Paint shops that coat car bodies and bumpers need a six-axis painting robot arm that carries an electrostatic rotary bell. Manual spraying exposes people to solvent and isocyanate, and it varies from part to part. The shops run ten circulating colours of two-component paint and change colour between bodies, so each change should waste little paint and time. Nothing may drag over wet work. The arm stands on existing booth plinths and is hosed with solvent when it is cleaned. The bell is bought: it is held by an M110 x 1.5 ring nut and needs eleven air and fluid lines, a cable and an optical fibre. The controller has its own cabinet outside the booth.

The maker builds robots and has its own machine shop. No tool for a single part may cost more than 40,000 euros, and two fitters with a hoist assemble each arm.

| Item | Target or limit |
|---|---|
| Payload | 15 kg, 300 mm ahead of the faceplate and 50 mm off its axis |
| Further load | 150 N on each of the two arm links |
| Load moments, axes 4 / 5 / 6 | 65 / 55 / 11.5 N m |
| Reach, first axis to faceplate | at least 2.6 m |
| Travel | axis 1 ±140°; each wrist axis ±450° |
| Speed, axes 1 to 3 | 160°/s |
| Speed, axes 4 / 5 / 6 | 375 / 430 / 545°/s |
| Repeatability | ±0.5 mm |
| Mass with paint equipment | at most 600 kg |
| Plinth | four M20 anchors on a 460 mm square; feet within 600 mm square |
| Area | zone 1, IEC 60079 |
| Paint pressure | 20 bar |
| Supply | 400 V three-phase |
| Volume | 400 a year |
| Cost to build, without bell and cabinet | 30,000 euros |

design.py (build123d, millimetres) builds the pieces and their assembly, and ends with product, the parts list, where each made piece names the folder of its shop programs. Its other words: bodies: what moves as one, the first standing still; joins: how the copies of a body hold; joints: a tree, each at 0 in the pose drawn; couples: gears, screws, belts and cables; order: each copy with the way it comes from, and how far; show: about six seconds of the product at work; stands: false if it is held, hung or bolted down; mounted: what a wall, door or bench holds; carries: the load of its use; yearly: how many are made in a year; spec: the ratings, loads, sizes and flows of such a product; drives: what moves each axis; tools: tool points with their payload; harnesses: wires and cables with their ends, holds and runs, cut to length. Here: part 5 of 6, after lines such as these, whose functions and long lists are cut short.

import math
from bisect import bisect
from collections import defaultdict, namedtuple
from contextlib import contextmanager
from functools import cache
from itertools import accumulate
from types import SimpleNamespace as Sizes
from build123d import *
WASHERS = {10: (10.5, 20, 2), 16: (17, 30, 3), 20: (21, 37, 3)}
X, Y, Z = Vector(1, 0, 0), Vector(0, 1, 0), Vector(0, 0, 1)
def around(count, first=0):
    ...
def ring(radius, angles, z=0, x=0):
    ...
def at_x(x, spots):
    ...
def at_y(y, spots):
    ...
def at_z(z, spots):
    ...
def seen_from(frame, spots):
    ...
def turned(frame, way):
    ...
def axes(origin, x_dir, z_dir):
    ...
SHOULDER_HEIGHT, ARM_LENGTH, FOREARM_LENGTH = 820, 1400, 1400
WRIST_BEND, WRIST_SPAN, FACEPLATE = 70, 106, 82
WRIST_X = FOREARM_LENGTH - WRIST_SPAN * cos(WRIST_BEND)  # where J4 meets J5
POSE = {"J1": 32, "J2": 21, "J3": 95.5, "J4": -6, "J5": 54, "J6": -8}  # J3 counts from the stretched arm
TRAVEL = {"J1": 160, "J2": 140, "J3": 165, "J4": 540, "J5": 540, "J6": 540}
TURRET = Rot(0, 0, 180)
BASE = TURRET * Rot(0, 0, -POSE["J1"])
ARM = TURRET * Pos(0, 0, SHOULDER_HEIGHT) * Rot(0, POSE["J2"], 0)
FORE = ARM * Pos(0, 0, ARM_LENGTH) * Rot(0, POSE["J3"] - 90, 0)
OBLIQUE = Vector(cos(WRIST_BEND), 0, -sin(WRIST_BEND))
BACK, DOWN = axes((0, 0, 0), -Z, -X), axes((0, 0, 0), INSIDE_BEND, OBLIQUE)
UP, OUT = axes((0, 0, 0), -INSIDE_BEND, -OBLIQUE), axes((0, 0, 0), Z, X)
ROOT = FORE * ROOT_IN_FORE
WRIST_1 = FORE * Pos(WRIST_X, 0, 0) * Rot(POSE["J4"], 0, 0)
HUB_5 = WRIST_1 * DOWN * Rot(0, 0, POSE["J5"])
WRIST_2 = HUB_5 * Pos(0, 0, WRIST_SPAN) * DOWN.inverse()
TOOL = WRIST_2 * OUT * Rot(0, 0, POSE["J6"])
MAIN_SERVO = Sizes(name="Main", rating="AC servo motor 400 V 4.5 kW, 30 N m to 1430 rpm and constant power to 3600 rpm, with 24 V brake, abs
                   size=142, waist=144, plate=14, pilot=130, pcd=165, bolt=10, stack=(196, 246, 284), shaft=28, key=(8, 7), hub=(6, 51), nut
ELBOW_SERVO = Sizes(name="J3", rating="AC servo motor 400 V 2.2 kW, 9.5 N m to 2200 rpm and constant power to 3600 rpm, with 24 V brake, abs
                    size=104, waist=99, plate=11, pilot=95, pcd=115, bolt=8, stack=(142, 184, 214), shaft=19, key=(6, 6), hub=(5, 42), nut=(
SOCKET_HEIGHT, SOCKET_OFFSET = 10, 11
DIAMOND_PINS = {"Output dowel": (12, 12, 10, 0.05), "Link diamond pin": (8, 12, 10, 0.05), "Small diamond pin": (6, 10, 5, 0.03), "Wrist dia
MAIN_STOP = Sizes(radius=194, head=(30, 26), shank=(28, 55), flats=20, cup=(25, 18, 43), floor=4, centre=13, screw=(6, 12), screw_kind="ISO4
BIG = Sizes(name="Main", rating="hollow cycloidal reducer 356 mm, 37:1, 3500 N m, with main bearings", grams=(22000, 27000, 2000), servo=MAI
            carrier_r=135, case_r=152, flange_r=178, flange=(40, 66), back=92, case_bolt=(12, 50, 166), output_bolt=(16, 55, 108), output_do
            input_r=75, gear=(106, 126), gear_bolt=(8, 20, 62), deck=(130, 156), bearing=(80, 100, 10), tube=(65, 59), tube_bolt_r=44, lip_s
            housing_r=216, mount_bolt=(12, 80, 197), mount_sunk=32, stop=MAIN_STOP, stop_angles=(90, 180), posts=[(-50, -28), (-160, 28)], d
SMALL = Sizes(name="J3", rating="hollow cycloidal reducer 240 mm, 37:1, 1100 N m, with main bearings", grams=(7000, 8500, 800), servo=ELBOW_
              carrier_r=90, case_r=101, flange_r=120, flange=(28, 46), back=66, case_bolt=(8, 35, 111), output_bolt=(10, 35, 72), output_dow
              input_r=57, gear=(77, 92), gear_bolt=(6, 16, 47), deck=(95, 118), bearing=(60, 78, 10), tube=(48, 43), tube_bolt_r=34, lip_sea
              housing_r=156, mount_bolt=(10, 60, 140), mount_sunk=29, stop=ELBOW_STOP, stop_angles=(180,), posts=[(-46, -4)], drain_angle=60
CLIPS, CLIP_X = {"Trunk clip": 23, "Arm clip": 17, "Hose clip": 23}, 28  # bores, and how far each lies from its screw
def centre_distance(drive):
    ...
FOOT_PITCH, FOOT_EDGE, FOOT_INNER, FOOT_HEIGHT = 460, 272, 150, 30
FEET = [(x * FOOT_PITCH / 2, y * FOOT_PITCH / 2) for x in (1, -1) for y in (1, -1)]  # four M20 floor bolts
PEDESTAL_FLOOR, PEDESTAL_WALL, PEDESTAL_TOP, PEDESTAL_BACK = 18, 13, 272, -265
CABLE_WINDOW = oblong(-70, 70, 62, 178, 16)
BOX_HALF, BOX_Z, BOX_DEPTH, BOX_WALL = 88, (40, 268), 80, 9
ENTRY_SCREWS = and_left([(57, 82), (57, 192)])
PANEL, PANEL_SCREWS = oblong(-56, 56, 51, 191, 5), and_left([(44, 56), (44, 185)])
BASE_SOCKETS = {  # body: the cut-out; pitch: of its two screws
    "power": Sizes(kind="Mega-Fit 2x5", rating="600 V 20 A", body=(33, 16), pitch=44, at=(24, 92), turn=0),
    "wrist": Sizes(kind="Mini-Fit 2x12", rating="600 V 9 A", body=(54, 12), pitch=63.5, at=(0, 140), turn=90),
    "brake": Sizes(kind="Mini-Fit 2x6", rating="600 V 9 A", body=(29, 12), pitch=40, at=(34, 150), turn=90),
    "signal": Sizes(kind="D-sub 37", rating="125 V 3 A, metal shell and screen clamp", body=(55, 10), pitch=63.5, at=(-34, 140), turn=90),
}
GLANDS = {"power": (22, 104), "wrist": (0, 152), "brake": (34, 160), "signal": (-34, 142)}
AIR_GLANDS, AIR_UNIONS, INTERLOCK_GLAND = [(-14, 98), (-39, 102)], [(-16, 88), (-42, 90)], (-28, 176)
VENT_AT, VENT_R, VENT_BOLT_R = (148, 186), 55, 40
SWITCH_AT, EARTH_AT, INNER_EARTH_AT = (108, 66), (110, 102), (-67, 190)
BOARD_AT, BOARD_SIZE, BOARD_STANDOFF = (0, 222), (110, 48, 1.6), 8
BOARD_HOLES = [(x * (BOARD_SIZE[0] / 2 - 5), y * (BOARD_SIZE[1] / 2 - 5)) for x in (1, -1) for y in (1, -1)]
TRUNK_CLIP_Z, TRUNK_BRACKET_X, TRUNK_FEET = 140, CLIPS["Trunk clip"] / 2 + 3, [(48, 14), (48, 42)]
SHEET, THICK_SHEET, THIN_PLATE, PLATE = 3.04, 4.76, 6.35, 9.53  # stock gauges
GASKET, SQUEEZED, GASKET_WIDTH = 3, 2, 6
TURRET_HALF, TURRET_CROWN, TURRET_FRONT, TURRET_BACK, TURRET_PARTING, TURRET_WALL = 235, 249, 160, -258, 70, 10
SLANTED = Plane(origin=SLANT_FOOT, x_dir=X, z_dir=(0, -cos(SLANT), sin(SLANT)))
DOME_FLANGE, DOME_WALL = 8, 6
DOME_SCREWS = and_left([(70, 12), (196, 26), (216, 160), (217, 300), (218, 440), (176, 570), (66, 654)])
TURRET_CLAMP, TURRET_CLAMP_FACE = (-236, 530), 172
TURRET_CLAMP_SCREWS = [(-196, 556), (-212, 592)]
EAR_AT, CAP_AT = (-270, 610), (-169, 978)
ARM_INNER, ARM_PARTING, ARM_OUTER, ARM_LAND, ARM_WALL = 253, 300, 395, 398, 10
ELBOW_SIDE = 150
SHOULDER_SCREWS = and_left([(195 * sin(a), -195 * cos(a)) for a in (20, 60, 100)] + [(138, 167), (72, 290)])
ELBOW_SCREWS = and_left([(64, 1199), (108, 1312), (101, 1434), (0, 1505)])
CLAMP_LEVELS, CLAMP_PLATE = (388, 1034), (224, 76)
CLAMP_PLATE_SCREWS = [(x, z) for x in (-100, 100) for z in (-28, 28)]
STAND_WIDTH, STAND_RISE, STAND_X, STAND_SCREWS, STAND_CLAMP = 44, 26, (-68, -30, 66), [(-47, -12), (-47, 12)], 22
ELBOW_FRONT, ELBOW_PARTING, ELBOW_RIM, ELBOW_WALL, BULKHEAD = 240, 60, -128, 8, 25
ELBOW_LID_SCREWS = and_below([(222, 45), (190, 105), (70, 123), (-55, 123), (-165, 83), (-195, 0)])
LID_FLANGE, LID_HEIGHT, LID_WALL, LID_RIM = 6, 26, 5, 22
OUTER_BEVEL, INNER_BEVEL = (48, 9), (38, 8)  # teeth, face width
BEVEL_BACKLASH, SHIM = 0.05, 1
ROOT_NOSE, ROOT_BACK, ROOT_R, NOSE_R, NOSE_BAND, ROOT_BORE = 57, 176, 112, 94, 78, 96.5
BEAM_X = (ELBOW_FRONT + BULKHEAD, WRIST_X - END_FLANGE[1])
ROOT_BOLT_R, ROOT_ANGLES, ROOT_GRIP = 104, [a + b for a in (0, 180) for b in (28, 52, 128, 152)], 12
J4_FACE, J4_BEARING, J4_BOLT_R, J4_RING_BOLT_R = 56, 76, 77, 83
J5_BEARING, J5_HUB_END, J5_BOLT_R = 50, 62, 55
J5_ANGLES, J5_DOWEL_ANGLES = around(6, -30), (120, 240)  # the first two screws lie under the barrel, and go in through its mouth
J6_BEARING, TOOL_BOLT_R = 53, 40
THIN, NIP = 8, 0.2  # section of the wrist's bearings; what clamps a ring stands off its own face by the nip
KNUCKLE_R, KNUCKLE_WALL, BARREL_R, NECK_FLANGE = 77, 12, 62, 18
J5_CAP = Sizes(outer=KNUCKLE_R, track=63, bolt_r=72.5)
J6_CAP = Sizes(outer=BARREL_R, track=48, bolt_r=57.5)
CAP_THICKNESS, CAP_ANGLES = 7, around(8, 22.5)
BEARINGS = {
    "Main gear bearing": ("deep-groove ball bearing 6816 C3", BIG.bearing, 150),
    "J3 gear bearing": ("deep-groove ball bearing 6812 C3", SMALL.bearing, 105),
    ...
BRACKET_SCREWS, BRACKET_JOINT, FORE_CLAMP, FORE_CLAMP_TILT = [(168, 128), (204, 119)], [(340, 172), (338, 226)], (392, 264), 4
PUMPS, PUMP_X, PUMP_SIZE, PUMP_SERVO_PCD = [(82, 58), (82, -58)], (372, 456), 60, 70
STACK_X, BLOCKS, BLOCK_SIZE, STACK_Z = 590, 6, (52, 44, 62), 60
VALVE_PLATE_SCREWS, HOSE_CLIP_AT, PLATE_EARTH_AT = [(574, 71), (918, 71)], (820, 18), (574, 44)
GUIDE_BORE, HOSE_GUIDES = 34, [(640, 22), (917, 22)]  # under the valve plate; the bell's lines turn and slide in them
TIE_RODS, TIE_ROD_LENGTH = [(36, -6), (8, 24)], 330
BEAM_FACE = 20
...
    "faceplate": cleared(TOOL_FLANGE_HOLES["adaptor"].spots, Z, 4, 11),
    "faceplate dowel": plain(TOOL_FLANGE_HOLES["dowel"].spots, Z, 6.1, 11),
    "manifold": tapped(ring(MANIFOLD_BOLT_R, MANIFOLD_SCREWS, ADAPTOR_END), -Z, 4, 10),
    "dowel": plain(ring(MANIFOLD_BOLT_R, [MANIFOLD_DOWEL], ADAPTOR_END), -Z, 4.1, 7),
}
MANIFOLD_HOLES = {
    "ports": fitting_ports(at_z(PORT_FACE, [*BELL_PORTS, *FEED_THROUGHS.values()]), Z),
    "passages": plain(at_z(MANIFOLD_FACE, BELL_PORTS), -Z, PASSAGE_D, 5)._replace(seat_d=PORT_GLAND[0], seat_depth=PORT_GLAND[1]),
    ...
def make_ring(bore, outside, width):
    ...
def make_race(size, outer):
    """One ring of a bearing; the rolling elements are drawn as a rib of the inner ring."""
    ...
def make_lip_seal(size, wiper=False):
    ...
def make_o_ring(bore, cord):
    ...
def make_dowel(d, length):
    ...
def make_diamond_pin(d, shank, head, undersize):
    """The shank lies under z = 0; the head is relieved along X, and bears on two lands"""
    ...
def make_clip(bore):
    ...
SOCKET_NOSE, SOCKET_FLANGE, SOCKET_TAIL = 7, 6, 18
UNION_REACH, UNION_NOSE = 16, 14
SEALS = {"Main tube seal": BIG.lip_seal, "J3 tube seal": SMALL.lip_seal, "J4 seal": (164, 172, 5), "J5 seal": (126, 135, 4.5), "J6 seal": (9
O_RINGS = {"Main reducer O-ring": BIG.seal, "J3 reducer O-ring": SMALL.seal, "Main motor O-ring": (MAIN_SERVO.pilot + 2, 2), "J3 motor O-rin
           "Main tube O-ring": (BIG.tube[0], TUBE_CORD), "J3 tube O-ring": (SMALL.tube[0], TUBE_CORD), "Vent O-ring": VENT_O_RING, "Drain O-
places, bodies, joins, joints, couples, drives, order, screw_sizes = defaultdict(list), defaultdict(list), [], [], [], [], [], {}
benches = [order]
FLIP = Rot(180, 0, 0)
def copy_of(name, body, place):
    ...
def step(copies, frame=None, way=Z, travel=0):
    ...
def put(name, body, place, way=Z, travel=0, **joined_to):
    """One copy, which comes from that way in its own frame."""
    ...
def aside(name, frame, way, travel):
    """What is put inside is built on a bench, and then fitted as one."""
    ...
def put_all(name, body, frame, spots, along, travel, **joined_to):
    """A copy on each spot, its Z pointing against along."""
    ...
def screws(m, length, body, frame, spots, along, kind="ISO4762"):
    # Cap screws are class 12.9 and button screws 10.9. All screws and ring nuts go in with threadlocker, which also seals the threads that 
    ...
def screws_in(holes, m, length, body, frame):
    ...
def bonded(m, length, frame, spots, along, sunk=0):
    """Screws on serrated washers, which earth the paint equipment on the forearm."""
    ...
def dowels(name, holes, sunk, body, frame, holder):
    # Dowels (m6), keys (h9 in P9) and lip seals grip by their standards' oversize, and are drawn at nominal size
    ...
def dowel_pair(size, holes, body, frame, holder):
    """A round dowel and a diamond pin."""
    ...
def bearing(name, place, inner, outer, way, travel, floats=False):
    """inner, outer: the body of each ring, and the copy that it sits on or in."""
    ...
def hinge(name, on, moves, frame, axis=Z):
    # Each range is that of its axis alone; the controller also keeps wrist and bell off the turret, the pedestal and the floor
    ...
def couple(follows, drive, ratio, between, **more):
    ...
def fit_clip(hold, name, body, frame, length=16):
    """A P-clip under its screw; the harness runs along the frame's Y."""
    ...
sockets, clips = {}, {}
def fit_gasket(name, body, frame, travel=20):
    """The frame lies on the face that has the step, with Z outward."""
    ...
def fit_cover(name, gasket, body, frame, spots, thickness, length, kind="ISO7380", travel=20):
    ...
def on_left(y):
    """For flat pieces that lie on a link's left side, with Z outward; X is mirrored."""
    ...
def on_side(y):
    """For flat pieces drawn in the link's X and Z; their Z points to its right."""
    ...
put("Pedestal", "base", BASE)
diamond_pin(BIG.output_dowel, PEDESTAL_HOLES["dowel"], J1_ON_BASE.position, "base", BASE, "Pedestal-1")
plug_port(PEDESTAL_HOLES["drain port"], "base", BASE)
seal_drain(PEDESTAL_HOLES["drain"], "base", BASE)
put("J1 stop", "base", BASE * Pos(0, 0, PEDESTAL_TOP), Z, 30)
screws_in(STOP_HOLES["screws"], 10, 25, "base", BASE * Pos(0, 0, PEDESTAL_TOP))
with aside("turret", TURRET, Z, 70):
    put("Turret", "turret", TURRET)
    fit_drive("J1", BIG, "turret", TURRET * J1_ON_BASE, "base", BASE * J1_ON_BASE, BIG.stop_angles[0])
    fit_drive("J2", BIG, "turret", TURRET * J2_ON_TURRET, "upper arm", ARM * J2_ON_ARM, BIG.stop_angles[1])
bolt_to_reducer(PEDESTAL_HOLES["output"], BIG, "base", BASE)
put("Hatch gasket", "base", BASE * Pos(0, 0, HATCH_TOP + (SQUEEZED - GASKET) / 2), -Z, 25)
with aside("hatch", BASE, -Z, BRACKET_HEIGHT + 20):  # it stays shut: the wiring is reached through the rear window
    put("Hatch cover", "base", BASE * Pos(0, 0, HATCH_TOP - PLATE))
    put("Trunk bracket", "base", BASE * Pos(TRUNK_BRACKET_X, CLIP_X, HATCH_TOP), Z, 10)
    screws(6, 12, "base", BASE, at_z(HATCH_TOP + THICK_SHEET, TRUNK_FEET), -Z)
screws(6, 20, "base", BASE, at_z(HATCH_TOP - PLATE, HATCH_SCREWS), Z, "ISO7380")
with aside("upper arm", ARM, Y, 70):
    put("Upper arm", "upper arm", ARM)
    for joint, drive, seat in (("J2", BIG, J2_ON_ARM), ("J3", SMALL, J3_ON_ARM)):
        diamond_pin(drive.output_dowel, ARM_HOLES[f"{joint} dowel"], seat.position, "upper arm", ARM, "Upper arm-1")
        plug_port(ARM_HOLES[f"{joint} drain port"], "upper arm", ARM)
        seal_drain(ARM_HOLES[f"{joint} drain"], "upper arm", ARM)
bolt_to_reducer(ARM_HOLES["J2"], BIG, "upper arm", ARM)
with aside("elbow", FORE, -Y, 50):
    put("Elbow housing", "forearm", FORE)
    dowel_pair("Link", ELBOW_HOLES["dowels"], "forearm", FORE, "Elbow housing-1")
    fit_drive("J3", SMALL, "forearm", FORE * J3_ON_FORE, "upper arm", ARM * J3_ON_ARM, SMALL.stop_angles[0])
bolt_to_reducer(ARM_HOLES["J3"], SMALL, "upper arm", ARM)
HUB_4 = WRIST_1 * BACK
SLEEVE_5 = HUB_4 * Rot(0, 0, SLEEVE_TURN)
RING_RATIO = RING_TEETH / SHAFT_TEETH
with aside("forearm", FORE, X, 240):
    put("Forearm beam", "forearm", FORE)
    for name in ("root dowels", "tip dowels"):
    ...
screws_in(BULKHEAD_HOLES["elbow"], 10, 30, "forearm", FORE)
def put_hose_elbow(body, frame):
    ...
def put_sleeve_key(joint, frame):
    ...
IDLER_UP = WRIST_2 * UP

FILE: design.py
with aside("wrist", FORE, X, 145):  # its flanges and caps are laid with flange sealant
    hub = put("J4 gear hub", "wrist 1", HUB_4)
    with aside("J5 sleeve", HUB_4, -Z, 100):
        sleeve_copy = put("J5 bevel sleeve", "J5 sleeve", SLEEVE_5)
        bearing("J5 sleeve bearing", HUB_4 * Pos(0, 0, J4_FACE), ("J5 sleeve", sleeve_copy), ("wrist 1", hub), Z, 95)
        put("Sleeve circlip", "J5 sleeve", HUB_4 * Pos(0, 0, J4_FACE + THIN), Z, 90, snap=sleeve_copy)
    put("Hub circlip", "wrist 1", HUB_4 * Pos(0, 0, J4_FACE - 1.5), -Z, 10, snap=hub)
    put_sleeve_key("J5", SLEEVE_5)
    put("J5 ring gear", "J5 sleeve", SLEEVE_5, Z, 28, press=sleeve_copy)
    for z, way in zip(SLEEVE_BEARINGS, (-Z, Z)):
        bearing("Inner wrist bearing", HUB_4 * Pos(0, 0, z), ("J6 sleeve", "J6 bevel sleeve-1"), ("J5 sleeve", sleeve_copy), way, 25, floats=way == Z)
    with aside("J6 sleeve", HUB_4, -Z, 150):
        put("J6 bevel sleeve", "J6 sleeve", HUB_4)
        put("Sleeve shim", "J6 sleeve", HUB_4 * Pos(0, 0, SLEEVE_BEARINGS[0] - SHIM), Z, 140)
    put_sleeve_key("J6", HUB_4)
    with aside("knuckle elbow", WRIST_1, X, 15):
        put_hose_elbow("wrist 1", WRIST_1 * DOWN)
    dowels("Wrist dowel", J4_HUB_HOLES["dowel"], 6, "wrist 1", HUB_4, hub)
    knuckle = put("Wrist knuckle", "wrist 1", WRIST_1, X, 115)
    screws(4, 16, "wrist 1", HUB_4, ring(J4_BOLT_R, around(6, 30), J4_FACE + 8), -Z)
    for port in ("grease inlet", "grease outlet"):
        holes = KNUCKLE_HOLES[port]
        put_all("Grease plug", "wrist 1", WRIST_1, [holes.spots[0] + holes.along * (holes.seat_depth - 1)], holes.along, 20)
    holes = KNUCKLE_HOLES["bleed"]
    screws(8, 10, "wrist 1", WRIST_1, [holes.spots[0] + holes.along * holes.seat_depth], holes.along, "ISO7380")
    with aside("wrist root", ROOT, Z, 130):
        root = put("Wrist root", "forearm", ROOT)
        bearing("J4 bearing", ROOT * Pos(0, 0, J4_BEARING), ("wrist 1", hub), ("forearm", root), Z, 105)
        put("J4 clamp ring", "forearm", ROOT * Pos(0, 0, J4_BEARING + THIN), Z, 100)
        screws_in(CLAMP_RING_HOLES["screws"], 4, 12, "forearm", ROOT * Pos(0, 0, J4_BEARING + THIN))
        put("J4 seal", "forearm", ROOT * Pos(0, 0, ROOT_NOSE + 1), -Z, 10, press=root)
    put("J4 lock nut", "wrist 1", HUB_4 * Pos(0, 0, J4_BEARING + THIN), Z, 100)
    put("J5 shim", "wrist 1", WRIST_1 * DOWN * Pos(0, 0, J5_BEARING - SHIM), Z, 15)
    with aside("J5 hub", HUB_5, Z, 36):
        hub = put("J5 bevel hub", "wrist 2", HUB_5)
        dowel_pair("Wrist", J5_HUB_HOLES["dowels"], "wrist 2", HUB_5, hub)
        bearing("Inner wrist bearing", HUB_5 * Pos(0, 0, IDLER_BEARING), ("J6 idler", "Idler input bevel-1"), ("wrist 2", hub), Z, 18)
        put("Idler circlip", "wrist 2", HUB_5 * Pos(0, 0, IDLER_BEARING + THIN), Z, 10, snap=hub)
        idler = put("Idler input bevel", "J6 idler", WRIST_1 * DOWN * Rot(0, 0, 180 / INNER_BEVEL[0]), -Z, 40)
        put("Idler output bevel", "J6 idler", IDLER_UP * Rot(0, 0, -180 / INNER_BEVEL[0] - POSE["J6"]), -Z, 18, press=idler)
        bearing("J5 bearing", HUB_5 * Pos(0, 0, J5_BEARING), ("wrist 2", hub), ("wrist 1", knuckle), Z, 35)
    for joint, cap, body, frame in (("J5", J5_CAP, "wrist 1", WRIST_1 * DOWN * Pos(0, 0, J5_FACE)), ("J6", J6_CAP, "wrist 2", WRIST_2 * OUT * Pos(0, 0, J6_FACE))):
        seal_cap = put(f"{joint} seal cap", body, frame, Z, 26)
        screws_in(cap_holes(cap)["screws"], 3, 10, body, frame)
        put(f"{joint} seal", body, frame * Pos(0, 0, CAP_THICKNESS) * FLIP, -Z, 24, press=seal_cap)
        if joint == "J5":
            with aside("wrist head", WRIST_2, OBLIQUE, 60):
                head = put("Wrist head", "wrist 2", WRIST_2)
                put("J5 seal track", "wrist 2", HUB_5 * Pos(0, 0, J5_FACE), -Z, 10, press=head)
                with aside("head elbow", WRIST_2, Z, 0):
                    put_hose_elbow("wrist 2", IDLER_UP)
                benches[-1][-1]["path"] = [turned(WRIST_2, -X * 5), turned(WRIST_2, -OBLIQUE * 100)]
            for length, angles, seat in ((35, J5_ANGLES[2:], NECK_FLANGE), (16, J5_ANGLES[:2], INNER_SCREW_SEAT)):
                screws(5, length, "wrist 2", IDLER_UP, ring(J5_BOLT_R, angles, seat), Z)
                benches[-1][-1]["travel"] = 2 * BARREL_R + length
            with aside("J6 spindle", TOOL, Z, 40):
                spindle = put("J6 bevel spindle", "flange", TOOL)
                put("Spindle shim", "flange", TOOL * Pos(0, 0, J6_BEARING - SHIM), Z, 16)
                dowels("Wrist dowel", J6_SPINDLE_HOLES["dowel"], 6, "flange", TOOL, spindle)
                bearing("J6 bearing", TOOL * Pos(0, 0, J6_BEARING), ("flange", spindle), ("wrist 2", head), Z, 16)
    with aside("tool flange", TOOL, Z, 14):
        put("Tool flange", "flange", TOOL)
        put("J6 seal track", "flange", TOOL * Pos(0, 0, J6_FACE), -Z, 10, press="Tool flange-1")
        dowels("Small dowel", TOOL_FLANGE_HOLES["dowel"], 8, "flange", TOOL, "Tool flange-1")
    screws_in(TOOL_FLANGE_HOLES["spindle"], 4, 20, "flange", TOOL)
    put("J6 ring gear", "J6 sleeve", HUB_4, Z, 34, press="J6 bevel sleeve-1")  # shrunk on last, when the three shims are settled
for spot in ROOT_HOLES["flange"].spots:
    screws(5, 25, "forearm", ROOT, [(spot.X, spot.Y, ROOT_BACK - ROOT_GRIP)], Z)
    order[-1] = {"put": order[-1]["put"], "path": [turned(ROOT, -Z * 45), turned(ROOT, Vector(spot.X, spot.Y) * 0.4)]}

couple("J4 shaft", "J4", RING_RATIO, ["J4 pinion-1", "J4 gear hub-1"])
couple("J5 sleeve", "J5", -1, ["J5 bevel sleeve-1", "J5 bevel hub-1"])
couple("J6 idler", "J6", -1, ["Idler output bevel-1", "J6 bevel spindle-1"])
couple("J6 sleeve", "J6 idler", 1, ["J6 bevel sleeve-1", "Idler input bevel-1"])
# The wrist is a differential: the J5 shaft also follows J4, and the J6 shaft J4 and J5. Each couple gives the axis's own share
couple("J5 shaft", "J5 sleeve", -RING_RATIO, ["J5 pinion-1", "J5 ring gear-1"])
couple("J6 shaft", "J6 sleeve", -RING_RATIO, ["J6 pinion-1", "J6 ring gear-1"])

for name, z in zip(("shoulder", "arm top"), CLIP_LEVELS):
    fit_clip(name, "Arm clip", "upper arm", ARM * axes((CLIP_X, CLIP_FACE, z), X, Y))
ARM_STUD = put("Earth stud", "upper arm", ARM * axes(at_y(CLIP_FACE, [ARM_EARTH])[0], X, Y), Z, 12)

PEDESTAL_REAR = BASE * axes((PEDESTAL_BACK, 0, 0), -Y, -X)  # X runs to the robot's right, Y up, Z backward


def at_rear(y, z, out=0):
    return PEDESTAL_REAR * Pos(-y, z, out)


with aside("vent", PEDESTAL_REAR, Z, 10):
    put("Vent flange", "base", at_rear(*VENT_AT))
    put("Vent O-ring", "base", at_rear(*VENT_AT, 0.4 * VENT_O_RING[1]), -Z, 10)
screws_in(VENT_HOLES["mount"], 5, 20, "base", at_rear(*VENT_AT))
put("Relief valve", "base", at_rear(*VENT_AT, 12), Z, 35)
put("Pressure switch", "base", at_rear(*SWITCH_AT), Z, 28)
put("Earth stud", "base", at_rear(*EARTH_AT), Z, 12)  # takes the booth's bonding strap
BASE_STUD = put("Earth stud", "base", at_rear(*INNER_EARTH_AT), Z, 12)
BOARD = at_rear(*BOARD_AT, BOARD_STANDOFF)
put_all("Board standoff", "base", BOARD, at_z(-BOARD_STANDOFF, BOARD_HOLES), -Z, 10)
put("Backup board", "base", BOARD, Z, 10)
screws(3, 6, "base", BOARD, at_z(BOARD_SIZE[2], BOARD_HOLES), -Z)
BOX, ENTRY = at_rear(0, 0), at_rear(0, 0, BOX_DEPTH)
fit_clip("base", "Trunk clip", "base", BASE * axes((TRUNK_BRACKET_X, CLIP_X, TRUNK_CLIP_Z), Y, -X), 12)
with aside("connector panel", BOX, Z, 30):
    put("Connector panel", "base", BOX)
    for name, socket in BASE_SOCKETS.items():
        put(f"Base {name} socket", "base", BOX * on_panel(socket), -Z, 12)
        screws(3, 8, "base", BOX * on_panel(socket) * Pos(0, 0, SHEET), socket_screws(socket), -Z)
    put_all("Air union", "base", BOX, at_z(SHEET, AIR_UNIONS), -Z, 22)
    put_all("Union nut", "base", BOX, at_z(0, AIR_UNIONS), Z, 18)
PANEL_SHUT = screws(4, 12, "base", BOX, at_z(SHEET, PANEL_SCREWS), -Z)[-1]
with aside("cable box", BOX, Z, 40):
    put("Cable box", "base", BOX)
    put("Box gasket", "base", BOX * Pos(0, 0, (SQUEEZED - GASKET) / 2), -Z, 20)
screws_in(BOX_HOLES["mount"], 6, 50, "base", BOX)
fit_gasket("Entry gasket", "base", ENTRY)
put("Entry plate", "base", ENTRY, Z, 10)
screws(5, 20, "base", ENTRY, at_z(PLATE, ENTRY_SCREWS), -Z)
cable_glands = [put("Cable gland", "base", ENTRY * Pos(*POWER_GLAND, PLATE), Z, 15), *put_all("Small cable gland", "base", ENTRY, at_z(PLATE, SMALL_GLANDS), -Z, 15)]
put_all("Air gland", "base", ENTRY, at_z(PLATE, AIR_GLANDS), -Z, 15)
put("Interlock gland", "base", ENTRY * Pos(*INTERLOCK_GLAND, PLATE), Z, 15)

fit_cover("Turret cover", "Turret gasket", "turret", TURRET * SLANTED.location, DOME_SCREWS, DOME_FLANGE, 20, "ISO4762", travel=200)
put_all("Thread cap", "turret", TURRET, at_y(TURRET_FRONT - TURRET_HOLES["cap"].seat_depth, [CAP_AT]), -Y, 16)  # keeps paint out of the thread for a lifting eye
fit_cover("Shoulder cover", "Shoulder gasket", "upper arm", ARM * on_left(ARM_LAND), SHOULDER_SCREWS, SHEET, 12)
fit_cover("Arm top cover", "Arm top gasket", "upper arm", ARM * on_left(ARM_LAND), ELBOW_SCREWS, SHEET, 12)
fit_cover("Elbow lid", "Elbow lid gasket", "forearm", FORE * on_side(ELBOW_RIM), ELBOW_LID_SCREWS, LID_FLANGE, 16)

put("Pump shelf", "forearm", FORE, Y, 20)
bonded(6, 35, FORE, SHELF_HOLES["beam"].spots, -Y, SHELF_HOLES["beam"].seat_depth)
PUMP_FRAMES = [FORE * axes((PUMP_X[0], y, z), Z, X) for y, z in PUMPS]
PORT_HEIGHTS = {**dict.fromkeys(VALVE_PORTS, VALVE_HEIGHT), "Pressure sensor": SENSOR_HEIGHT}
ports = {}


def fit_port(name, piece, frame, holes, body="forearm"):
    """A valve, sensor or hose fitting in its port, and the frame of its mouth."""
    height, spot = PORT_HEIGHTS.get(piece, FITTING_HEIGHT), holes.spots[0]
    ports[name] = (put_all(piece, body, frame, [spot], holes.along, 24)[0], frame * Plane(spot - holes.along * height, z_dir=-holes.along).location)


for k, (frame, pump) in enumerate(zip(PUMP_FRAMES, ("Hardener pump", "Paint pump")), 1):
    put("Pump coupling", f"pump {k}", frame * Pos(0, 0, COUPLING_X - PUMP_X[0]) * Rot(0, 0, -90), Z, 25)
    put("Coupling guard", "forearm", frame * Pos(0, 0, BEAM_X[0] - PUMP_X[0]), Z, 55)
    step([copy_of(pump, "forearm", frame), copy_of(f"{pump} shaft", f"pump {k}", frame * Rot(0, 0, -90))], frame, Z, 35)
    bonded(6, 70, frame, PUMP_HOLES["mount"].spots, Y)
    fit_port(f"{pump.lower()} outlet", "Hose fitting", frame, PUMP_HOLES["outlet"])
    fit_port(f"sensor {k}", "Pressure sensor", frame, PUMP_HOLES["sensor"])
for name in ("hardener", "hardener wash"):
    fit_port(name, "Pump valve", PUMP_FRAMES[0], HARDENER_PUMP_HOLES[name])
fit_port("bypass", "Pump valve", PUMP_FRAMES[1], PAINT_PUMP_HOLES["bypass"])
REGULATOR = PUMP_FRAMES[1] * Pos(0, 0, PUMP_LENGTH)
MIXER = REGULATOR * Pos(0, 0, REGULATOR_LENGTH)
put("Regulator body", "forearm", REGULATOR, Z, 18)
put("Mixer", "forearm", MIXER, Z, 15)
put_all("Paint regulator", "forearm", REGULATOR, REGULATOR_HOLES["cartridge"].spots, -X, 18)
put("Paint regulator", "forearm", PUMP_FRAMES[0] * Pos(0, 0, PUMP_LENGTH), Z, 18)
fit_port("regulator inlet", "Hose fitting", REGULATOR, REGULATOR_HOLES["inlet"])
for port in MIXER_INLETS:
    fit_port(f"mixer {port} inlet", "Hose fitting", MIXER, MIXER_HOLES[port])
fit_port("mixer outlet", "Hose fitting", MIXER, MIXER_HOLES["outlet"])

STACK_Y = BEAM_FACE + PLATE
with aside("valve plate", FORE, Y, 50):
    put("Valve plate", "forearm", FORE * on_side(STACK_Y))
    for spot in at_y(BEAM_FACE, HOSE_GUIDES):
        put("Hose guide", "forearm", FORE * axes(spot, Z, -Y), Z, 10)
    screws(8, 12, "forearm", FORE, at_y(BEAM_FACE - 3, HOSE_GUIDES), Y)
bonded(6, 20, FORE, at_y(STACK_Y, VALVE_PLATE_SCREWS), -Y)
PLATE_STUD = put("Earth stud", "forearm", FORE * axes(at_y(STACK_Y, [PLATE_EARTH_AT])[0], X, Y), Z, 12)
BLOCK_FRAMES = [FORE * Pos(STACK_X + k * BLOCK_SIZE[0], STACK_Y, STACK_Z) for k in range(BLOCKS)]
STACK, STACK_LENGTH = BLOCK_FRAMES[0], BLOCKS * BLOCK_SIZE[0]
with aside("colour stack", FORE, Y, 30):  # two tie rods draw the blocks together on their O-rings
    for k, (frame, kind) in enumerate(zip(BLOCK_FRAMES, ["Outlet block", *["Valve block"] * (BLOCKS - 2), "Wash block"])):
        put(kind, "forearm", frame, X, 10 if k else 0)
        if kind != "Wash block":
            put_all("Port O-ring", "forearm", frame * Pos(-PORT_GLAND[1] / 2, 0, 0), PASSAGE_FRONT, -X, 8)
        for n, port in enumerate(("front valve", "top valve"), 2 * k + 1):
            fit_port(f"valve {n}", "Wash valve" if kind == "Wash block" else "Colour valve", frame, BLOCK_HOLES[port])
    put_all("Tie rod", "forearm", STACK, at_x((STACK_LENGTH - TIE_ROD_LENGTH) / 2, TIE_RODS), X, TIE_ROD_LENGTH)
    for x, way in ((0, X), (STACK_LENGTH, -X)):
        put_all("Lock nut M5", "forearm", STACK, at_x(x, TIE_RODS), way, 14)
    fit_port("stack outlet", "Hose fitting", STACK, BLOCK_KINDS["Outlet block"]["outlet"])
for frame in BLOCK_FRAMES:
    bonded(5, 45, frame, BLOCK_HOLES["screws"].spots, -Y, BLOCK_HOLES["screws"].seat_depth)
fit_clip("channel", "Hose clip", "forearm", FORE * axes(at_y(STACK_Y, [HOSE_CLIP_AT])[0], Z, Y), 12)

hose_clamps = []


def fit_clamp(body, frame, length=70):
    """Two lined halves and two screws; the frame lies on the plate, with the hoses along its Y."""
    middle = frame * Pos(0, 0, CLAMP_AXIS)
    put("Clamp half", body, frame, Z, 20)
    hose_clamps.append((put("Clamp liner", body, middle, Z, 35), middle))
    put("Clamp liner", body, middle * FLIP, -Z, 30)
    put("Clamp half", body, frame * Pos(0, 0, 2 * CLAMP_AXIS) * FLIP, -Z, 35)
    screws(6, length, body, frame, at_z(2 * CLAMP_AXIS, CLAMP_SCREWS), -Z)


put("Turret clamp plate", "turret", TURRET * on_side(TURRET_CLAMP_FACE + PLATE), -Z, 20)
screws(6, 20, "turret", TURRET, at_y(TURRET_CLAMP_FACE + PLATE, TURRET_CLAMP_SCREWS), -Y)
fit_clamp("turret", TURRET * on_left(TURRET_CLAMP_FACE + PLATE) * Pos(-TURRET_CLAMP[0], TURRET_CLAMP[1]) * Rot(0, 0, -TURRET_CLAMP_TILT))
for z in CLAMP_LEVELS:
    frame = ARM * axes((0, ARM_LAND, z), X, Y)
    put("Clamp plate", "upper arm", frame, Z, 20)
    screws(6, 20, "upper arm", frame, at_z(PLATE, CLAMP_PLATE_SCREWS), -Z, "ISO7380")
    put("Clamp stand", "upper arm", frame * Pos(0, 0, PLATE), Z, 20)
    screws(6, 12, "upper arm", frame, at_z(PLATE + THICK_SHEET, STAND_SCREWS), -Z)
    fit_clamp("upper arm", frame * Pos(STAND_CLAMP, 0, PLATE + STAND_RISE + THICK_SHEET) * Rot(0, 0, 180), 75)
    put_all("Lock nut M6", "upper arm", frame, at_z(PLATE + STAND_RISE, clamp_spots((STAND_CLAMP, 0), 0)), Z, 12)
BRACKET_FACE = ELBOW_SIDE + THIN_PLATE

with aside("hose bracket", FORE, Y, 20):
    put("Hose bracket", "forearm", FORE * on_side(BRACKET_FACE))
    put("Bracket plate", "forearm", FORE * on_side(BRACKET_FACE + PLATE), -Z, 10)
    screws(6, 16, "forearm", FORE, at_y(ELBOW_SIDE, BRACKET_JOINT), Y)
screws(8, 20, "forearm", FORE, at_y(BRACKET_FACE, BRACKET_SCREWS), -Y)
fit_clamp("forearm", FORE * on_left(BRACKET_FACE + PLATE) * Pos(-FORE_CLAMP[0], FORE_CLAMP[1]) * Rot(0, 0, 90 - FORE_CLAMP_TILT))

BELL_TIP = TOOL * BELL_AXES * Pos(0, 0, BELL_HEAD)
put("Bell adaptor", "flange", TOOL, Z, 15)
screws(4, 16, "flange", TOOL * Pos(0, 0, ADAPTOR_FLANGE - FACEPLATE), ADAPTOR_HOLES["faceplate"].spots, -Z)
with aside("manifold", TOOL, Z, 45):
    manifold = put("Bell manifold", "flange", TOOL)
    dowels("Manifold dowel", MANIFOLD_HOLES["dowel"], 24, "flange", TOOL, manifold)
    for name, spot in FEED_THROUGHS.items():
        put_all(name, "flange", TOOL, at_z(PORT_FACE, [spot]), Z, 24)
    for (line, (_, d, _)), spot in zip(BELL_LINES.items(), BELL_PORTS):
        fit_port(f"bell {line}", PUSH_INS[d][0], TOOL, fitting_ports(at_z(PORT_FACE, [spot]), Z), "flange")
screws_in(MANIFOLD_HOLES["screws"], 4, 20, "flange", TOOL)
put_all("Port O-ring", "flange", TOOL, at_z(MANIFOLD_FACE - PORT_GLAND[1] / 2, BELL_PORTS), -Z, 8)
bell = step([copy_of("Bell collar", "flange", TOOL), copy_of("Bell body", "flange", TOOL), copy_of("Shaping air ring", "flange", BELL_TIP), copy_of("Bell cup", "bell", BELL_TIP)], TOOL, Z, 125)
hinge("bell", "flange", "bell", BELL_TIP)
drives.append({"joint": "bell", "by": bell[1::2], "rated": 0.05, "peak": 0.1, "speed": 300000})  # air turbine, 50,000 rpm
for x, y in FEET:
    for name, z, lift in (("Washer M20", FOOT_HEIGHT, 8), ("Floor bolt", FOOT_HEIGHT + WASHERS[20][2], 36)):
        benches[-1].append({"put": [copy_of(name, "base", BASE * Pos(x, y, z))], "path": [Z * lift, turned(BASE, Vector(x, y, 0))]})


# ---------------------------------------------------------------- cables and hoses
# All supplies come from the controller cabinet through the four base sockets; its stop button opens the servo contactor and drops the brakes.
#   400 V servo outputs, power socket: J1 and J2, 16 A each, on 3.3 mm2
#   400 V servo outputs, wrist socket: J3, 5 A on 0.75 mm2; J4 to J6, 2 A each, and both pumps, 1 A each, on 0.5 mm2
#   24 V brake outputs, brake socket: six brakes, 1 A each at most, in the motor's power plug
#   5 V encoder inputs, signal socket: eight encoders, 0.2 A each, on two twisted pairs; every screen is clamped to the socket's metal shell
#   24 V purge interlock from the cabinet's barrier, on a blue cable and a gland of its own: backup board, pressure switch and flow switch, 0.1 A
#   Earth, power socket: studs on the pedestal and in the upper arm; turret and elbow through their motors' earth cores, the faceplate through the bell's
#   Earth, paint bundle: a stud on the valve plate; serrated washers carry it on to the colour blocks, the beam, the shelf and the pumps
#   24 V to the bell's cascade, 1 A, from the air panel's high-voltage unit, on a screened cable in the paint bundle. Set-point, kilovolts and spray current are 4 to 20 mA loops,
#     on which that unit regulates and trips; so are both pumps' outlet pressures, through barriers; the turbine's speed returns by optical fibre
#   3.6 V cell on the backup board: keeps the turn counts of the six axis encoders, 0.1 mA at 3.4 V; a 1 F capacitor holds 3.2 V for half an hour while the cell is changed,
#     and a resistor behind it limits the harness to 36 mA
# Every wire and cable in the arm's trunk is insulated for 600 V.


def points(frame, *spots):
    return [list(spot) for spot in seen_from(frame, spots)]


def end(on, by, frame, spot=(0, 0, 0), out=Z, **more):
    return {**({"on": on} if on else {}), "by": by, "at": points(frame, spot)[0], "out": turned(frame, out), **more}


def on_board(ref):
    return {"board": "Backup board-1", "ref": ref, "fitted_in_place": True}


def hold(frame, spot, along, **how):
    return {**how, "at": points(frame, spot)[0], "along": turned(frame, along)}


def hose(kind, d, start, finish):
    return {"kind": kind, "d": d, "from": start, "to": finish}


def covered(cover, *via):
    return {"via": via, "cover": cover}


def gripped(copy, frame):
    return hold(frame, (0, 0, 0), Y, by=copy)


LEADS = {  # free length and way of each motor's wires from the last hold
    "J1": (TURRET, 275, [(10, -12, 730), (28, -62, 770), (14, -112, 745)]),
    "J2": (TURRET, 485, [(25, -20, 735), (66, -110, 795), (45, -205, 858), (6, -220, 922)]),
    "J3": (FORE, 195, [(-8, -88, -26), (-24, -124, -16), (-58, -138, -4), (-86, -120, 0)]),
    "J4": (FORE, 350, [(-12, -88, -24), (-34, -122, 8), (-52, -112, 60), (-76, -66, 88), (-64, -28, 78)]),
    "J5": (FORE, 290, [(-8, -88, -32), (-22, -118, -62), (-58, -114, -68), (-72, -98, -30), (-46, -82, -2)]),
    "J6": (FORE, 330, [(-6, -90, -34), (-18, -116, -74), (-62, -100, -104), (-90, -58, -92), (-66, -28, -78)]),
    "P1": (FORE, 550, [(-12, -88, -24), (-34, -120, 12), (-54, -108, 72), (-92, -48, 108), (-105, 25, 108), (-45, 80, 88)]),
    "P2": (FORE, 450, [(-8, -86, -34), (-34, -104, -76), (-90, -58, -110), (-105, 25, -108), (-45, 80, -88)]),
}
inner_ends = {name: end("Connector panel-1", socket.kind, BOX, (*socket.at, -SOCKET_TAIL), -Z, row=turned(BOX * on_panel(socket), X), drawn=f"Base {name} socket-1")
              for name, socket in BASE_SOCKETS.items()}
inner_ends.update({
    "earth": end(BASE_STUD, "ring M8", at_rear(*INNER_EARTH_AT), out=-Y, row=turned(BOX, Z)),
    "arm earth": end(ARM_STUD, "ring M8", ARM, at_y(CLIP_FACE, [ARM_EARTH])[0], row=turned(ARM, Y)),
    "cell": on_board("J3"),
    **{f"union {k}": end(f"Air union-{k}", "fitting", BOX, (*spot, SHEET - UNION_REACH), -Z) for k, spot in enumerate(AIR_UNIONS, 1)},
    # The purge tubes are tied to the J2 and J3 motors and blow out there; the air returns through the cable tubes to the pedestal's vent
    "turret air": end("Main stator-2", "fitting", TURRET, (MAIN_SERVO.size / 2, -30, SHOULDER_HEIGHT + centre_distance(BIG)), X),
    "elbow air": end("J3 stator-1", "fitting", FORE, (-centre_distance(SMALL), 20, -ELBOW_SERVO.size / 2), -Z),
})
PANEL_LEADS = [("power", 370, -75, 84), ("wrist", 380, 15, 150), ("brake", 390, -70, 140), ("signal", 380, 70, 128), ("union 1", 370, -40, 60), ("union 2", 380, 90, 70)]  # free length, and where each bows
inner_runs = [
    # A bow in each of these lets the panel come 60 mm out of the window.
    *[covered("ties", name, length, *points(BASE, (-165, y, z), (-75, y * 0.6, 56), (-12, 0, 78)), "base") for name, length, y, z in PANEL_LEADS],
    ["power", 185, *points(BASE, (-205, -40, 105), (-240, -63, 135), (-275, -63, 150)), "earth"],
    covered("sleeve", "base", 350, *points(BASE, (-20, -25, 88), (-110, -100, 108), (-210, -74, 112)), "window", 180, *points(BASE, (-295, -67, 118), (-322, -64, 170), (-318, -48, 200)), "cell"),
    covered("braid", "base", 570, *points(BASE, (2, 0, 215), (0, 0, 250), (0, 0, 320), (0, 0, 400), (0, 0, 520)), "turret"),
    covered("ties", "turret", 345, *points(TURRET, (-25, -15, 722), (-62, -75, 752), (-52, -125, 790), (-12, -108, 816)), "J2 axis"),
    covered("braid", "J2 axis", 595, *points(TURRET, (0, 50, SHOULDER_HEIGHT), (0, 130, SHOULDER_HEIGHT)), *points(ARM, (0, 210, 0), (0, 285, 2), (0, 345, 45), (0, 352, 130)), "shoulder"),
    covered("ties", "shoulder", 1000, "arm top"),
    covered("braid", "arm top", 570, *points(ARM, (0, 366, ARM_LENGTH - 70), (0, 345, ARM_LENGTH), (0, 272, ARM_LENGTH + 2)), *points(FORE, (0, 200, 0), (0, 140, 0)), "J3 axis"),
    ["turret", 370, *points(TURRET, (50, -8, 740), (115, -25, 840), (122, -30, 918)), "turret air"],
    ["J3 axis", 305, *points(FORE, (-8, -84, -34), (-32, -94, -72), (-68, -42, -112), (-88, 14, -95)), "elbow air"],
    ["shoulder", 120, *points(ARM, (-10, 342, 270), (-40, 336, 280)), "arm earth"],
]
inner_wires, inner_cables = [], [hose("blue PU hose 6x4", 6, f"union {k}", name) for k, name in enumerate(("turret air", "elbow air"), 1)]
base_pins = {name: [] for name in BASE_SOCKETS}


def base_pin(plug, net, core, amps):
    """The next free pin of a base socket, and its core in the controller's cable."""
    pin = str(len(base_pins[plug]) + 1)
    base_pins[plug].append([net, pin, pin, core, amps])
    return pin


for name, (copy, frame, amps) in sockets.items():
    plug, size = ("Mega-Fit 2x3", 3.3) if amps > 9 else ("Mini-Fit 2x3", 0.75) if amps > 4 else ("Micro-Fit 2x3", 0.5)
    link, length, way = LEADS[name]
    for kind, by, y in (("power", plug, SOCKET_OFFSET), ("encoder", "Nano-Fit 2x3", -SOCKET_OFFSET)):
        inner_ends[f"{name} {kind}"] = end(copy, by, frame, (0, y, 0), row=turned(frame, X), keyed="lead length and label")
        inner_runs.append(covered("ties", "turret" if link is TURRET else "J3 axis", length, *points(link, *way), f"{name} {kind}"))
    cores = [("U", size, "brown", amps), ("V", size, "black", amps), ("W", size, "grey", amps), ("PE", size, "green-yellow", 0)]
    if name in TRAVEL:
        cores += [(net, 1.3 if amps > 9 else 0.25, colour, 1) for net, colour in (("BRAKE+", "red"), ("BRAKE-", "blue"))]
    for k, (net, mm2, colour, load) in enumerate(cores, 1):
        source = "brake" if k > 4 else "power" if amps > 9 else "wrist"
        pin = base_pin(source, f"{name} {net}", colour, load)
        inner_wires.append([f"{name} {net}", f"{source}.{pin}", f"{name} power.{k}", f"{mm2} mm2 PTFE flex 600 V {colour}", load])
    cores = [("5V", "red", 0.2), ("0V", "black", 0.2), ("DATA+", "white", 0.02), ("DATA-", "green", 0.02)]
    inner_cables.append({"kind": "2x2x0.14 twisted-pair screened robot cable 600 V", "d": 4.3, "from": "signal", "to": f"{name} encoder",
                         "cores": [[f"{name} {net}", base_pin("signal", f"{name} {net}", colour, load), str(k), colour, load] for k, (net, colour, load) in enumerate(cores, 1)]})
for stud in ("earth", "arm earth"):
    inner_wires.append(["PE", f"power.{base_pin('power', 'PE', 'green-yellow', 0)}", f"{stud}.1", "3.3 mm2 PTFE flex 600 V green-yellow", 0])
for k, (net, colour) in enumerate((("VBAT", "red"), ("BAT0V", "black")), 1):
    chain = [f"cell.{k}"] + [f"{joint} encoder.{k + 4}" for joint in TRAVEL]
    inner_wires += [[net, a, b, f"0.14 mm2 PTFE flex 600 V {colour}", 0.001] for a, b in zip(chain, chain[1:])]
INTERLOCK_CORES = [("+24V", "red"), ("GND", "blue"), ("PRESSURE", "white"), ("FLOW", "yellow")]
SWITCH_LEADS = [("SENSE", "pressure.1", "red"), ("PRESSURE", "pressure.2", "white"), ("SENSE", "flow.1", "red"), ("FLOW", "flow.2", "yellow")]

harnesses = [{
    "name": "Arm", "after": clips["base"][0], "ends": inner_ends, "runs": inner_runs, "wires": inner_wires, "cables": inner_cables,
    "holds": {
        **{name: gripped(*clips[name]) for name in ("base", "turret", "J2 axis", "shoulder", "arm top", "J3 axis")},
        "window": hold(BASE, (PEDESTAL_BACK + 9, 1.6 - CABLE_WINDOW[0][0], 112), X, by="tape", on="Pedestal-1"),
    },
}, {
    "name": "Purge switches", "after": "Backup board-1",
    "ends": {"board": on_board("J2"), "pressure": end("Pressure switch-1", "JST PH 2", at_rear(*SWITCH_AT, -22), out=-Z), "flow": end("Relief valve-1", "lead", at_rear(*VENT_AT, -16), out=-Z)},
    "holds": {"fork": hold(BASE, (PEDESTAL_BACK + 9, CABLE_WINDOW[0][0] - 1.6, 150), X, by="tape", on="Pedestal-1")},
    "runs": [["fork", 135, *points(BASE, (-222, 76, 135), (-212, 100, 85)), "pressure"], ["fork", 215, *points(BASE, (-215, 80, 158), (-180, 112, 176), (-198, 142, 184)), "flow"],
             covered("sleeve", "fork", 135, *points(BASE, (-295, 60, 158), (-316, 28, 192)), "board")],
    "wires": [[net, f"board.{k}", lead, f"0.14 mm2 {colour}", 0.1] for k, (net, lead, colour) in enumerate(SWITCH_LEADS, 1)],
}]

# Four black cables, the blue interlock cable and two blue purge tubes leave the cable box for the controller.
FLOOR_RUN = -620
CONTROLLER_CABLES = {  # kind, diameter, free length inside and outside the box, and where it meets the floor
    "power": ("10x3.3 black screened cable", CABLE_D, 85, 280, (-14, 10)),
    "wrist": ("24x0.75 black screened cable", SMALL_CABLE_D, 88, 295, (0, 28)),
    "brake": ("12x1 black screened cable", SMALL_CABLE_D, 88, 300, (-16, 30)),
    "signal": ("16x2x0.25 black twisted-pair screened cable", SMALL_CABLE_D, 64, 290, (16, 26)),
}
for (name, socket), gland in zip(BASE_SOCKETS.items(), cable_glands):
    kind, d, inside, outside, tail = CONTROLLER_CABLES[name]
    frame = BOX * on_panel(socket)
    harnesses.append({
        "name": f"Controller {name} cable", "after": PANEL_SHUT,
        "ends": {"robot": end(f"Base {name} socket-1", socket.kind, frame, (0, 0, SOCKET_NOSE), row=turned(frame, X), fitted_in_place=True),
                 "cabinet": end(None, "open", BASE, (FLOOR_RUN, *tail), Vector(1, 0, 0.4).normalized())},
        "holds": {"gland": hold(ENTRY, (*GLANDS[name], PLATE + 15), Z, by=gland)},
        "runs": [["robot", inside, "gland", outside, "cabinet"]],
        "cables": [{"kind": kind, "d": d, "from": "robot", "to": "cabinet", "cores": base_pins[name]}],
    })
harnesses.append({
    "name": "Interlock cable", "after": PANEL_SHUT,
    "ends": {"robot": on_board("J1"), "cabinet": end(None, "open", BASE, (FLOOR_RUN, 9, 42), Vector(1, 0, 0.4).normalized())},
    "holds": {"gland": hold(ENTRY, (*INTERLOCK_GLAND, PLATE + 10), Z, by="Interlock gland-1")},
    "runs": [["robot", 90, "gland", 305, "cabinet"]],
    "cables": [{"kind": "4x0.25 blue cable", "d": INTERLOCK_D, "from": "robot", "to": "cabinet", "cores": [[net, str(k), str(k), colour, 0.1] for k, (net, colour) in enumerate(INTERLOCK_CORES, 1)]}],
})
for k, (union, spot) in enumerate(zip(AIR_UNIONS, AIR_GLANDS), 1):
    harnesses.append({
        "name": f"Purge tube {k}", "after": PANEL_SHUT,
        "ends": {"robot": end(f"Air union-{k}", "fitting", BOX, (*union, SHEET + HOSE_STOP)), "cabinet": end(None, "open", BASE, (FLOOR_RUN, 13 * k - 5, 9), Vector(1, 0, 0.3).normalized())},
        "holds": {"gland": hold(ENTRY, (*spot, PLATE + 12), Z, by=f"Air gland-{k}")},
        "runs": [["robot", 99, "gland", 285, "cabinet"]],
        "cables": [hose("blue PU hose 10x7", AIR_D, "robot", "cabinet")],
    })

# The white bundle climbs the outside of the arm: a supply hose and a pilot tube for each valve, a return for each colour, the dump line, and the bell's air, solvent and supply.
# At a colour change, solvent (valve 12) and air (valve 11) sweep the whole stack, the regulator, the pump's bypass, the mixer and the paint hose out through the bell's dump valve.
FAN, FAN_LENGTHS = (640, 182, 198), (268, 235, 236, 205, 222, 210, 238, 241, 268, 279, 310, 323)
BELL_HOSES, SENSORS = {f"bell {line}": size for line, size in BELL_LINES.items()}, ("sensor 1", "sensor 2")
paint_ends = {
    # Both tails go on to the booth in a slack loop that takes up J1; they are cut off here and turn with the turret
    "paint room": end(None, "open", TURRET, (-578, 205, 283), Vector(1, 0, 0.5).normalized(), body="turret"),
    "air panel": end(None, "open", TURRET, (-584, 205, 227), Vector(1, 0, 0.7).normalized(), body="turret"),
    **{name: end(copy, "fitting", frame) for name, (copy, frame) in ports.items() if "valve" in copy or name in (*BELL_HOSES, "mixer outlet")},
    **{name: end(ports[name][0], "lead", ports[name][1]) for name in SENSORS},
    "plate earth": end(PLATE_STUD, "ring M8", FORE, at_y(STACK_Y, [PLATE_EARTH_AT])[0], -X, row=turned(FORE, Y)),
    "bell plug": end("Cascade socket-1", "M8 8", TOOL, (*FEED_THROUGHS["Cascade socket"], PORT_FACE - SOCKET_HEIGHT), -Z),
    "speed plug": end("Fibre socket-1", "SMA", TOOL, (*FEED_THROUGHS["Fibre socket"], PORT_FACE - SOCKET_HEIGHT), -Z),
}
# J4, J5 and J6 twist the bell's lines; the controller keeps the sum of the three within 540 degrees. The lines are last gripped below the colour stack, run back between the pumps,
# and lie loose in an open braid down the whole channel: 1.84 m, or under 300 degrees a metre, which the hoses, the cable and the fibre bear. Their turn gives the length that the winding takes.
CHANNEL = [(x, BEAM_FACE - GUIDE_BORE / 2 - 3, z - CLIP_X) for x, z in HOSE_GUIDES]
WRIST_WAY = [*points(FORE, *CHANNEL, (1030, 0, -4), (WRIST_X - 220, 0, 0), (WRIST_X - 150, 0, 0), (WRIST_X - 50, 0, 0)), *points(HUB_5, (0, 0, WRIST_SPAN / 2)), *points(TOOL, (0, 0, 35))]
paint_runs = [
    covered("white ties", "paint room", 428, *points(TURRET, (-476, 205, 340), (-369, 205, 415)), "turret"),
    covered("white ties", "air panel", 458, *points(TURRET, (-446, 205, 318), (-341, 205, 386)), "turret"),
    ["turret", 905, *points(ARM, (-108, 292, -268), (-104, 428, -186), (-62, 464, -42), (-24, 464, 98), (10, 458, 266)), "shoulder"],
    covered("white ties", "shoulder", 652, *points(ARM, (44, 458, 604), (44, 458, 840)), "arm top"),
    ["arm top", 945, *points(ARM, (-8, 455, 1226), (14, 445, 1364), (93, 432, 1457)), *points(FORE, (210, 330, 175)), "forearm"],
    covered("white ties", "forearm", 264, "fan"),
    *[["fan", length, f"valve {n}"] for n, length in enumerate(FAN_LENGTHS, 1)],
    ["fan", 400, *points(FORE, (685, 182, 135), (640, 188, 75), (550, 188, 48), (465, 180, 44)), "hardener"],
    ["fan", 425, *points(FORE, (685, 186, 135), (640, 198, 85), (530, 196, 72), (445, 184, 71)), "hardener wash"],
    ["fan", 450, *points(FORE, (685, 178, 130), (640, 182, 55), (545, 188, -25), (462, 180, -68)), "bypass"],
    ["fan", 475, *points(FORE, (690, 200, 140), (645, 215, 75), (520, 208, 42), (432, 194, 42)), "sensor 1"],
    ["fan", 505, *points(FORE, (685, 180, 130), (640, 190, 55), (525, 202, -30), (430, 194, -70)), "sensor 2"],
    covered("white sleeve", "fan", 385, *points(FORE, (682, 178, 135), (635, 165, 55), (550, 110, 40), (535, 52, 44)), "plate earth"),
    covered("white ties", "fan", 515, *points(FORE, (745, 172, 120), (850, 150, 30), (915, 105, -8), (885, 54, -10)), "channel"),
    ["mixer outlet", 515, *points(FORE, (650, 92, -70), (769, 80, -70), (880, 58, -64), (930, 44, -36), (890, 42, -11)), "channel"],
    covered("grey braid", "channel", 1840, *points(FORE, (700, 45, -10), (585, 45, -4), (520, 54, 12), (478, 70, 22), (425, 96, 12), (350, 116, 0), (286, 50, 0), (350, -16, 0), (500, -10, 0)),
            *WRIST_WAY, "bell"),
    *[["bell", 88, name] for name in BELL_HOSES],
    ["bell", 57, "bell plug"],
    ["bell", 73, "speed plug"],
]
BELL_CORES = [("CASCADE", "red", 1), ("0V", "blue", 1), ("SET", "white", 0.02), ("KILOVOLTS", "yellow", 0.02), ("SPRAY CURRENT", "orange", 0.02), ("LOOP RETURN", "grey", 0.06),
              ("ENABLE", "brown", 0.02), ("PE", "green-yellow", 0)]
SUPPLIES = {**{f"valve {n}": ("white PFA hose 8x5", 8, "paint room") for n in range(1, 11)}, **{f"valve {n}": ("blue PFA hose 10x7", 10, "air panel") for n in (11, 12)},
            "hardener": ("white PFA hose 6x4", 6, "paint room"), "hardener wash": ("white PFA hose 6x4", 6, "air panel")}
paint_hoses = [
    *[hose(*supply, valve) for valve, supply in SUPPLIES.items()],
    *[hose("white PU hose 4x2.5", 4, "air panel", valve) for valve in (*SUPPLIES, "bypass")],
    *[hose("white PFA hose 4x2.7", 4, f"valve {n}", "paint room") for n in range(1, 11)],
    *[hose(f"white {material} hose {d}x{bore}", d, {"bell paint": "mixer outlet", "bell dump": "paint room"}.get(name, "air panel"), name) for name, (material, d, bore) in BELL_HOSES.items()],
    hose("white optical fibre", 2, "air panel", "speed plug"),
]
paint_cables = [
    {"kind": "8x0.25 white PTFE screened robot cable", "d": 5.7, "from": "air panel", "to": "bell plug", "cores": [[net, str(k), str(k), colour, amps] for k, (net, colour, amps) in enumerate(BELL_CORES, 1)]},
    *[{"kind": "2x0.14 white screened robot cable", "d": 4, "from": "air panel", "to": name,
       "cores": [[f"{name.upper()}{sign}", str(len(BELL_CORES) + 2 * n + k), str(k), colour, 0.02] for k, (sign, colour) in enumerate((("+", "brown"), ("-", "blue")), 1)]} for n, name in enumerate(SENSORS)],
]
harnesses.append({
    "name": "Paint bundle", "after": "Bell adaptor-1", "ends": paint_ends, "runs": paint_runs, "cables": paint_hoses + paint_cables,
    "wires": [["PE", f"air panel.{len(BELL_CORES) + 2 * len(SENSORS) + 1}", "plate earth.1", "4 mm2 PTFE flex green-yellow", 0]],
    "holds": {**{name: gripped(*clamp) for name, clamp in zip(("turret", "shoulder", "arm top", "forearm"), hose_clamps)},
              "fan": hold(FORE, FAN, Vector(1, -0.06, -0.55).normalized(), body="forearm"), "bell": hold(TOOL, (0, 0, PORT_FACE - 96), Z, body="flange"), "channel": gripped(*clips["channel"])},
})
for name, start, finish, way in (
    ("Colour line", "stack outlet", "regulator inlet", [260, *points(FORE, (535, 80, 62), (515, 150, 25), (488, 172, -35))]),
    ("Paint line", "paint pump outlet", "mixer paint inlet", [230, *points(FORE, (386, 160, -62), (410, 160, -104), (470, 142, -120), (508, 128, -106))]),
    ("Hardener line", "hardener pump outlet", "mixer hardener inlet", [240, *points(FORE, (382, 162, 52), (408, 164, 10), (475, 142, 6), (510, 128, -10))]),
):
    harnesses.append({"name": name, "ends": {port: end(ports[port][0], "fitting", ports[port][1]) for port in (start, finish)}, "runs": [[start, *way, finish]],
                      "cables": [hose("white PFA hose 6x4", 6, start, finish)]})


def copies(name, piece):
    return [place * piece for place in places[name]]


if __name__ == "__main__":
    assembly = Compound(children=[
        *copies("Pedestal", make_pedestal()),  # Pedestal
        *copies("J1 stop", make_j1_stop()),  # J1 stop
        *copies("Turret", make_turret()),  # Turret
        *copies("Main reducer case", make_reducer_case(BIG)),  # Main reducer case
        *copies("Main reducer output", make_reducer_output(BIG)),  # Main reducer output
        *copies("Main reducer input", make_reducer_input(BIG)),  # Main reducer input
        *copies("Main centre gear", make_centre_gear(BIG)),  # Main centre gear
        *copies("Main gear housing", make_gear_housing(BIG)),  # Main gear housing
        *copies("Main gear bearing inner", make_race(BEARINGS["Main gear bearing"][1], outer=False)),  # Main gear bearing inner
        *copies("Main gear bearing outer", make_race(BEARINGS["Main gear bearing"][1], outer=True)),  # Main gear bearing outer
        *copies("Main reducer O-ring", make_o_ring(*O_RINGS["Main reducer O-ring"])),  # Main reducer O-ring
        *copies("Main tube seal", make_lip_seal(SEALS["Main tube seal"])),  # Main tube seal
        *copies("Main tube O-ring", make_o_ring(*O_RINGS["Main tube O-ring"])),  # Main tube O-ring
        *copies("Main cable tube", make_cable_tube(BIG)),  # Main cable tube
        *copies("Main tube liner", make_tube_liner(BIG)),  # Main tube liner
        *copies("Main stator", make_stator(MAIN_SERVO)),  # Main stator
        *copies("Main brake", make_brake(MAIN_SERVO)),  # Main brake
        *copies("Main encoder", make_encoder(MAIN_SERVO)),  # Main encoder
        *copies("Main rotor", make_rotor(MAIN_SERVO)),  # Main rotor
        *copies("Main motor pinion", make_motor_pinion(BIG)),  # Main motor pinion
        *copies("Main shaft nut", make_shaft_nut(MAIN_SERVO)),  # Main shaft nut
        *copies("Main motor O-ring", make_o_ring(*O_RINGS["Main motor O-ring"])),  # Main motor O-ring
        *copies("Grease plug", make_grease_plug()),  # Grease plug
        *copies("Drain O-ring", make_o_ring(*O_RINGS["Drain O-ring"])),  # Drain O-ring
        *copies("Link dowel", make_dowel(8, 24)),  # Link dowel
        *copies("Output dowel", make_diamond_pin(*DIAMOND_PINS["Output dowel"])),  # Output dowel

        *copies("Link diamond pin", make_diamond_pin(*DIAMOND_PINS["Link diamond pin"])),  # Link diamond pin
        *copies("Small diamond pin", make_diamond_pin(*DIAMOND_PINS["Small diamond pin"])),  # Small diamond pin
        *copies("Wrist diamond pin", make_diamond_pin(*DIAMOND_PINS["Wrist diamond pin"])),  # Wrist diamond pin
        *copies("Main stop pin", make_stop_pin(MAIN_STOP)),  # Main stop pin
        *copies("Main buffer", make_buffer(MAIN_STOP)),  # Main buffer
        *copies("Washer M16", make_ring(*WASHERS[16])),  # Washer M16
        *copies("Long post", make_post()),  # Long post
        *copies("Clip angle", make_clip_angle()),  # Clip angle
        *copies("Trunk clip", make_clip(CLIPS["Trunk clip"])),  # Trunk clip
        *copies("Upper arm", make_upper_arm()),  # Upper arm
        *copies("Elbow housing", make_elbow_housing()),  # Elbow housing
        *copies("J3 reducer case", make_reducer_case(SMALL)),  # J3 reducer case
        *copies("J3 reducer output", make_reducer_output(SMALL)),  # J3 reducer output
        *copies("J3 reducer input", make_reducer_input(SMALL)),  # J3 reducer input
        *copies("J3 centre gear", make_centre_gear(SMALL)),  # J3 centre gear
        *copies("J3 gear housing", make_gear_housing(SMALL)),  # J3 gear housing
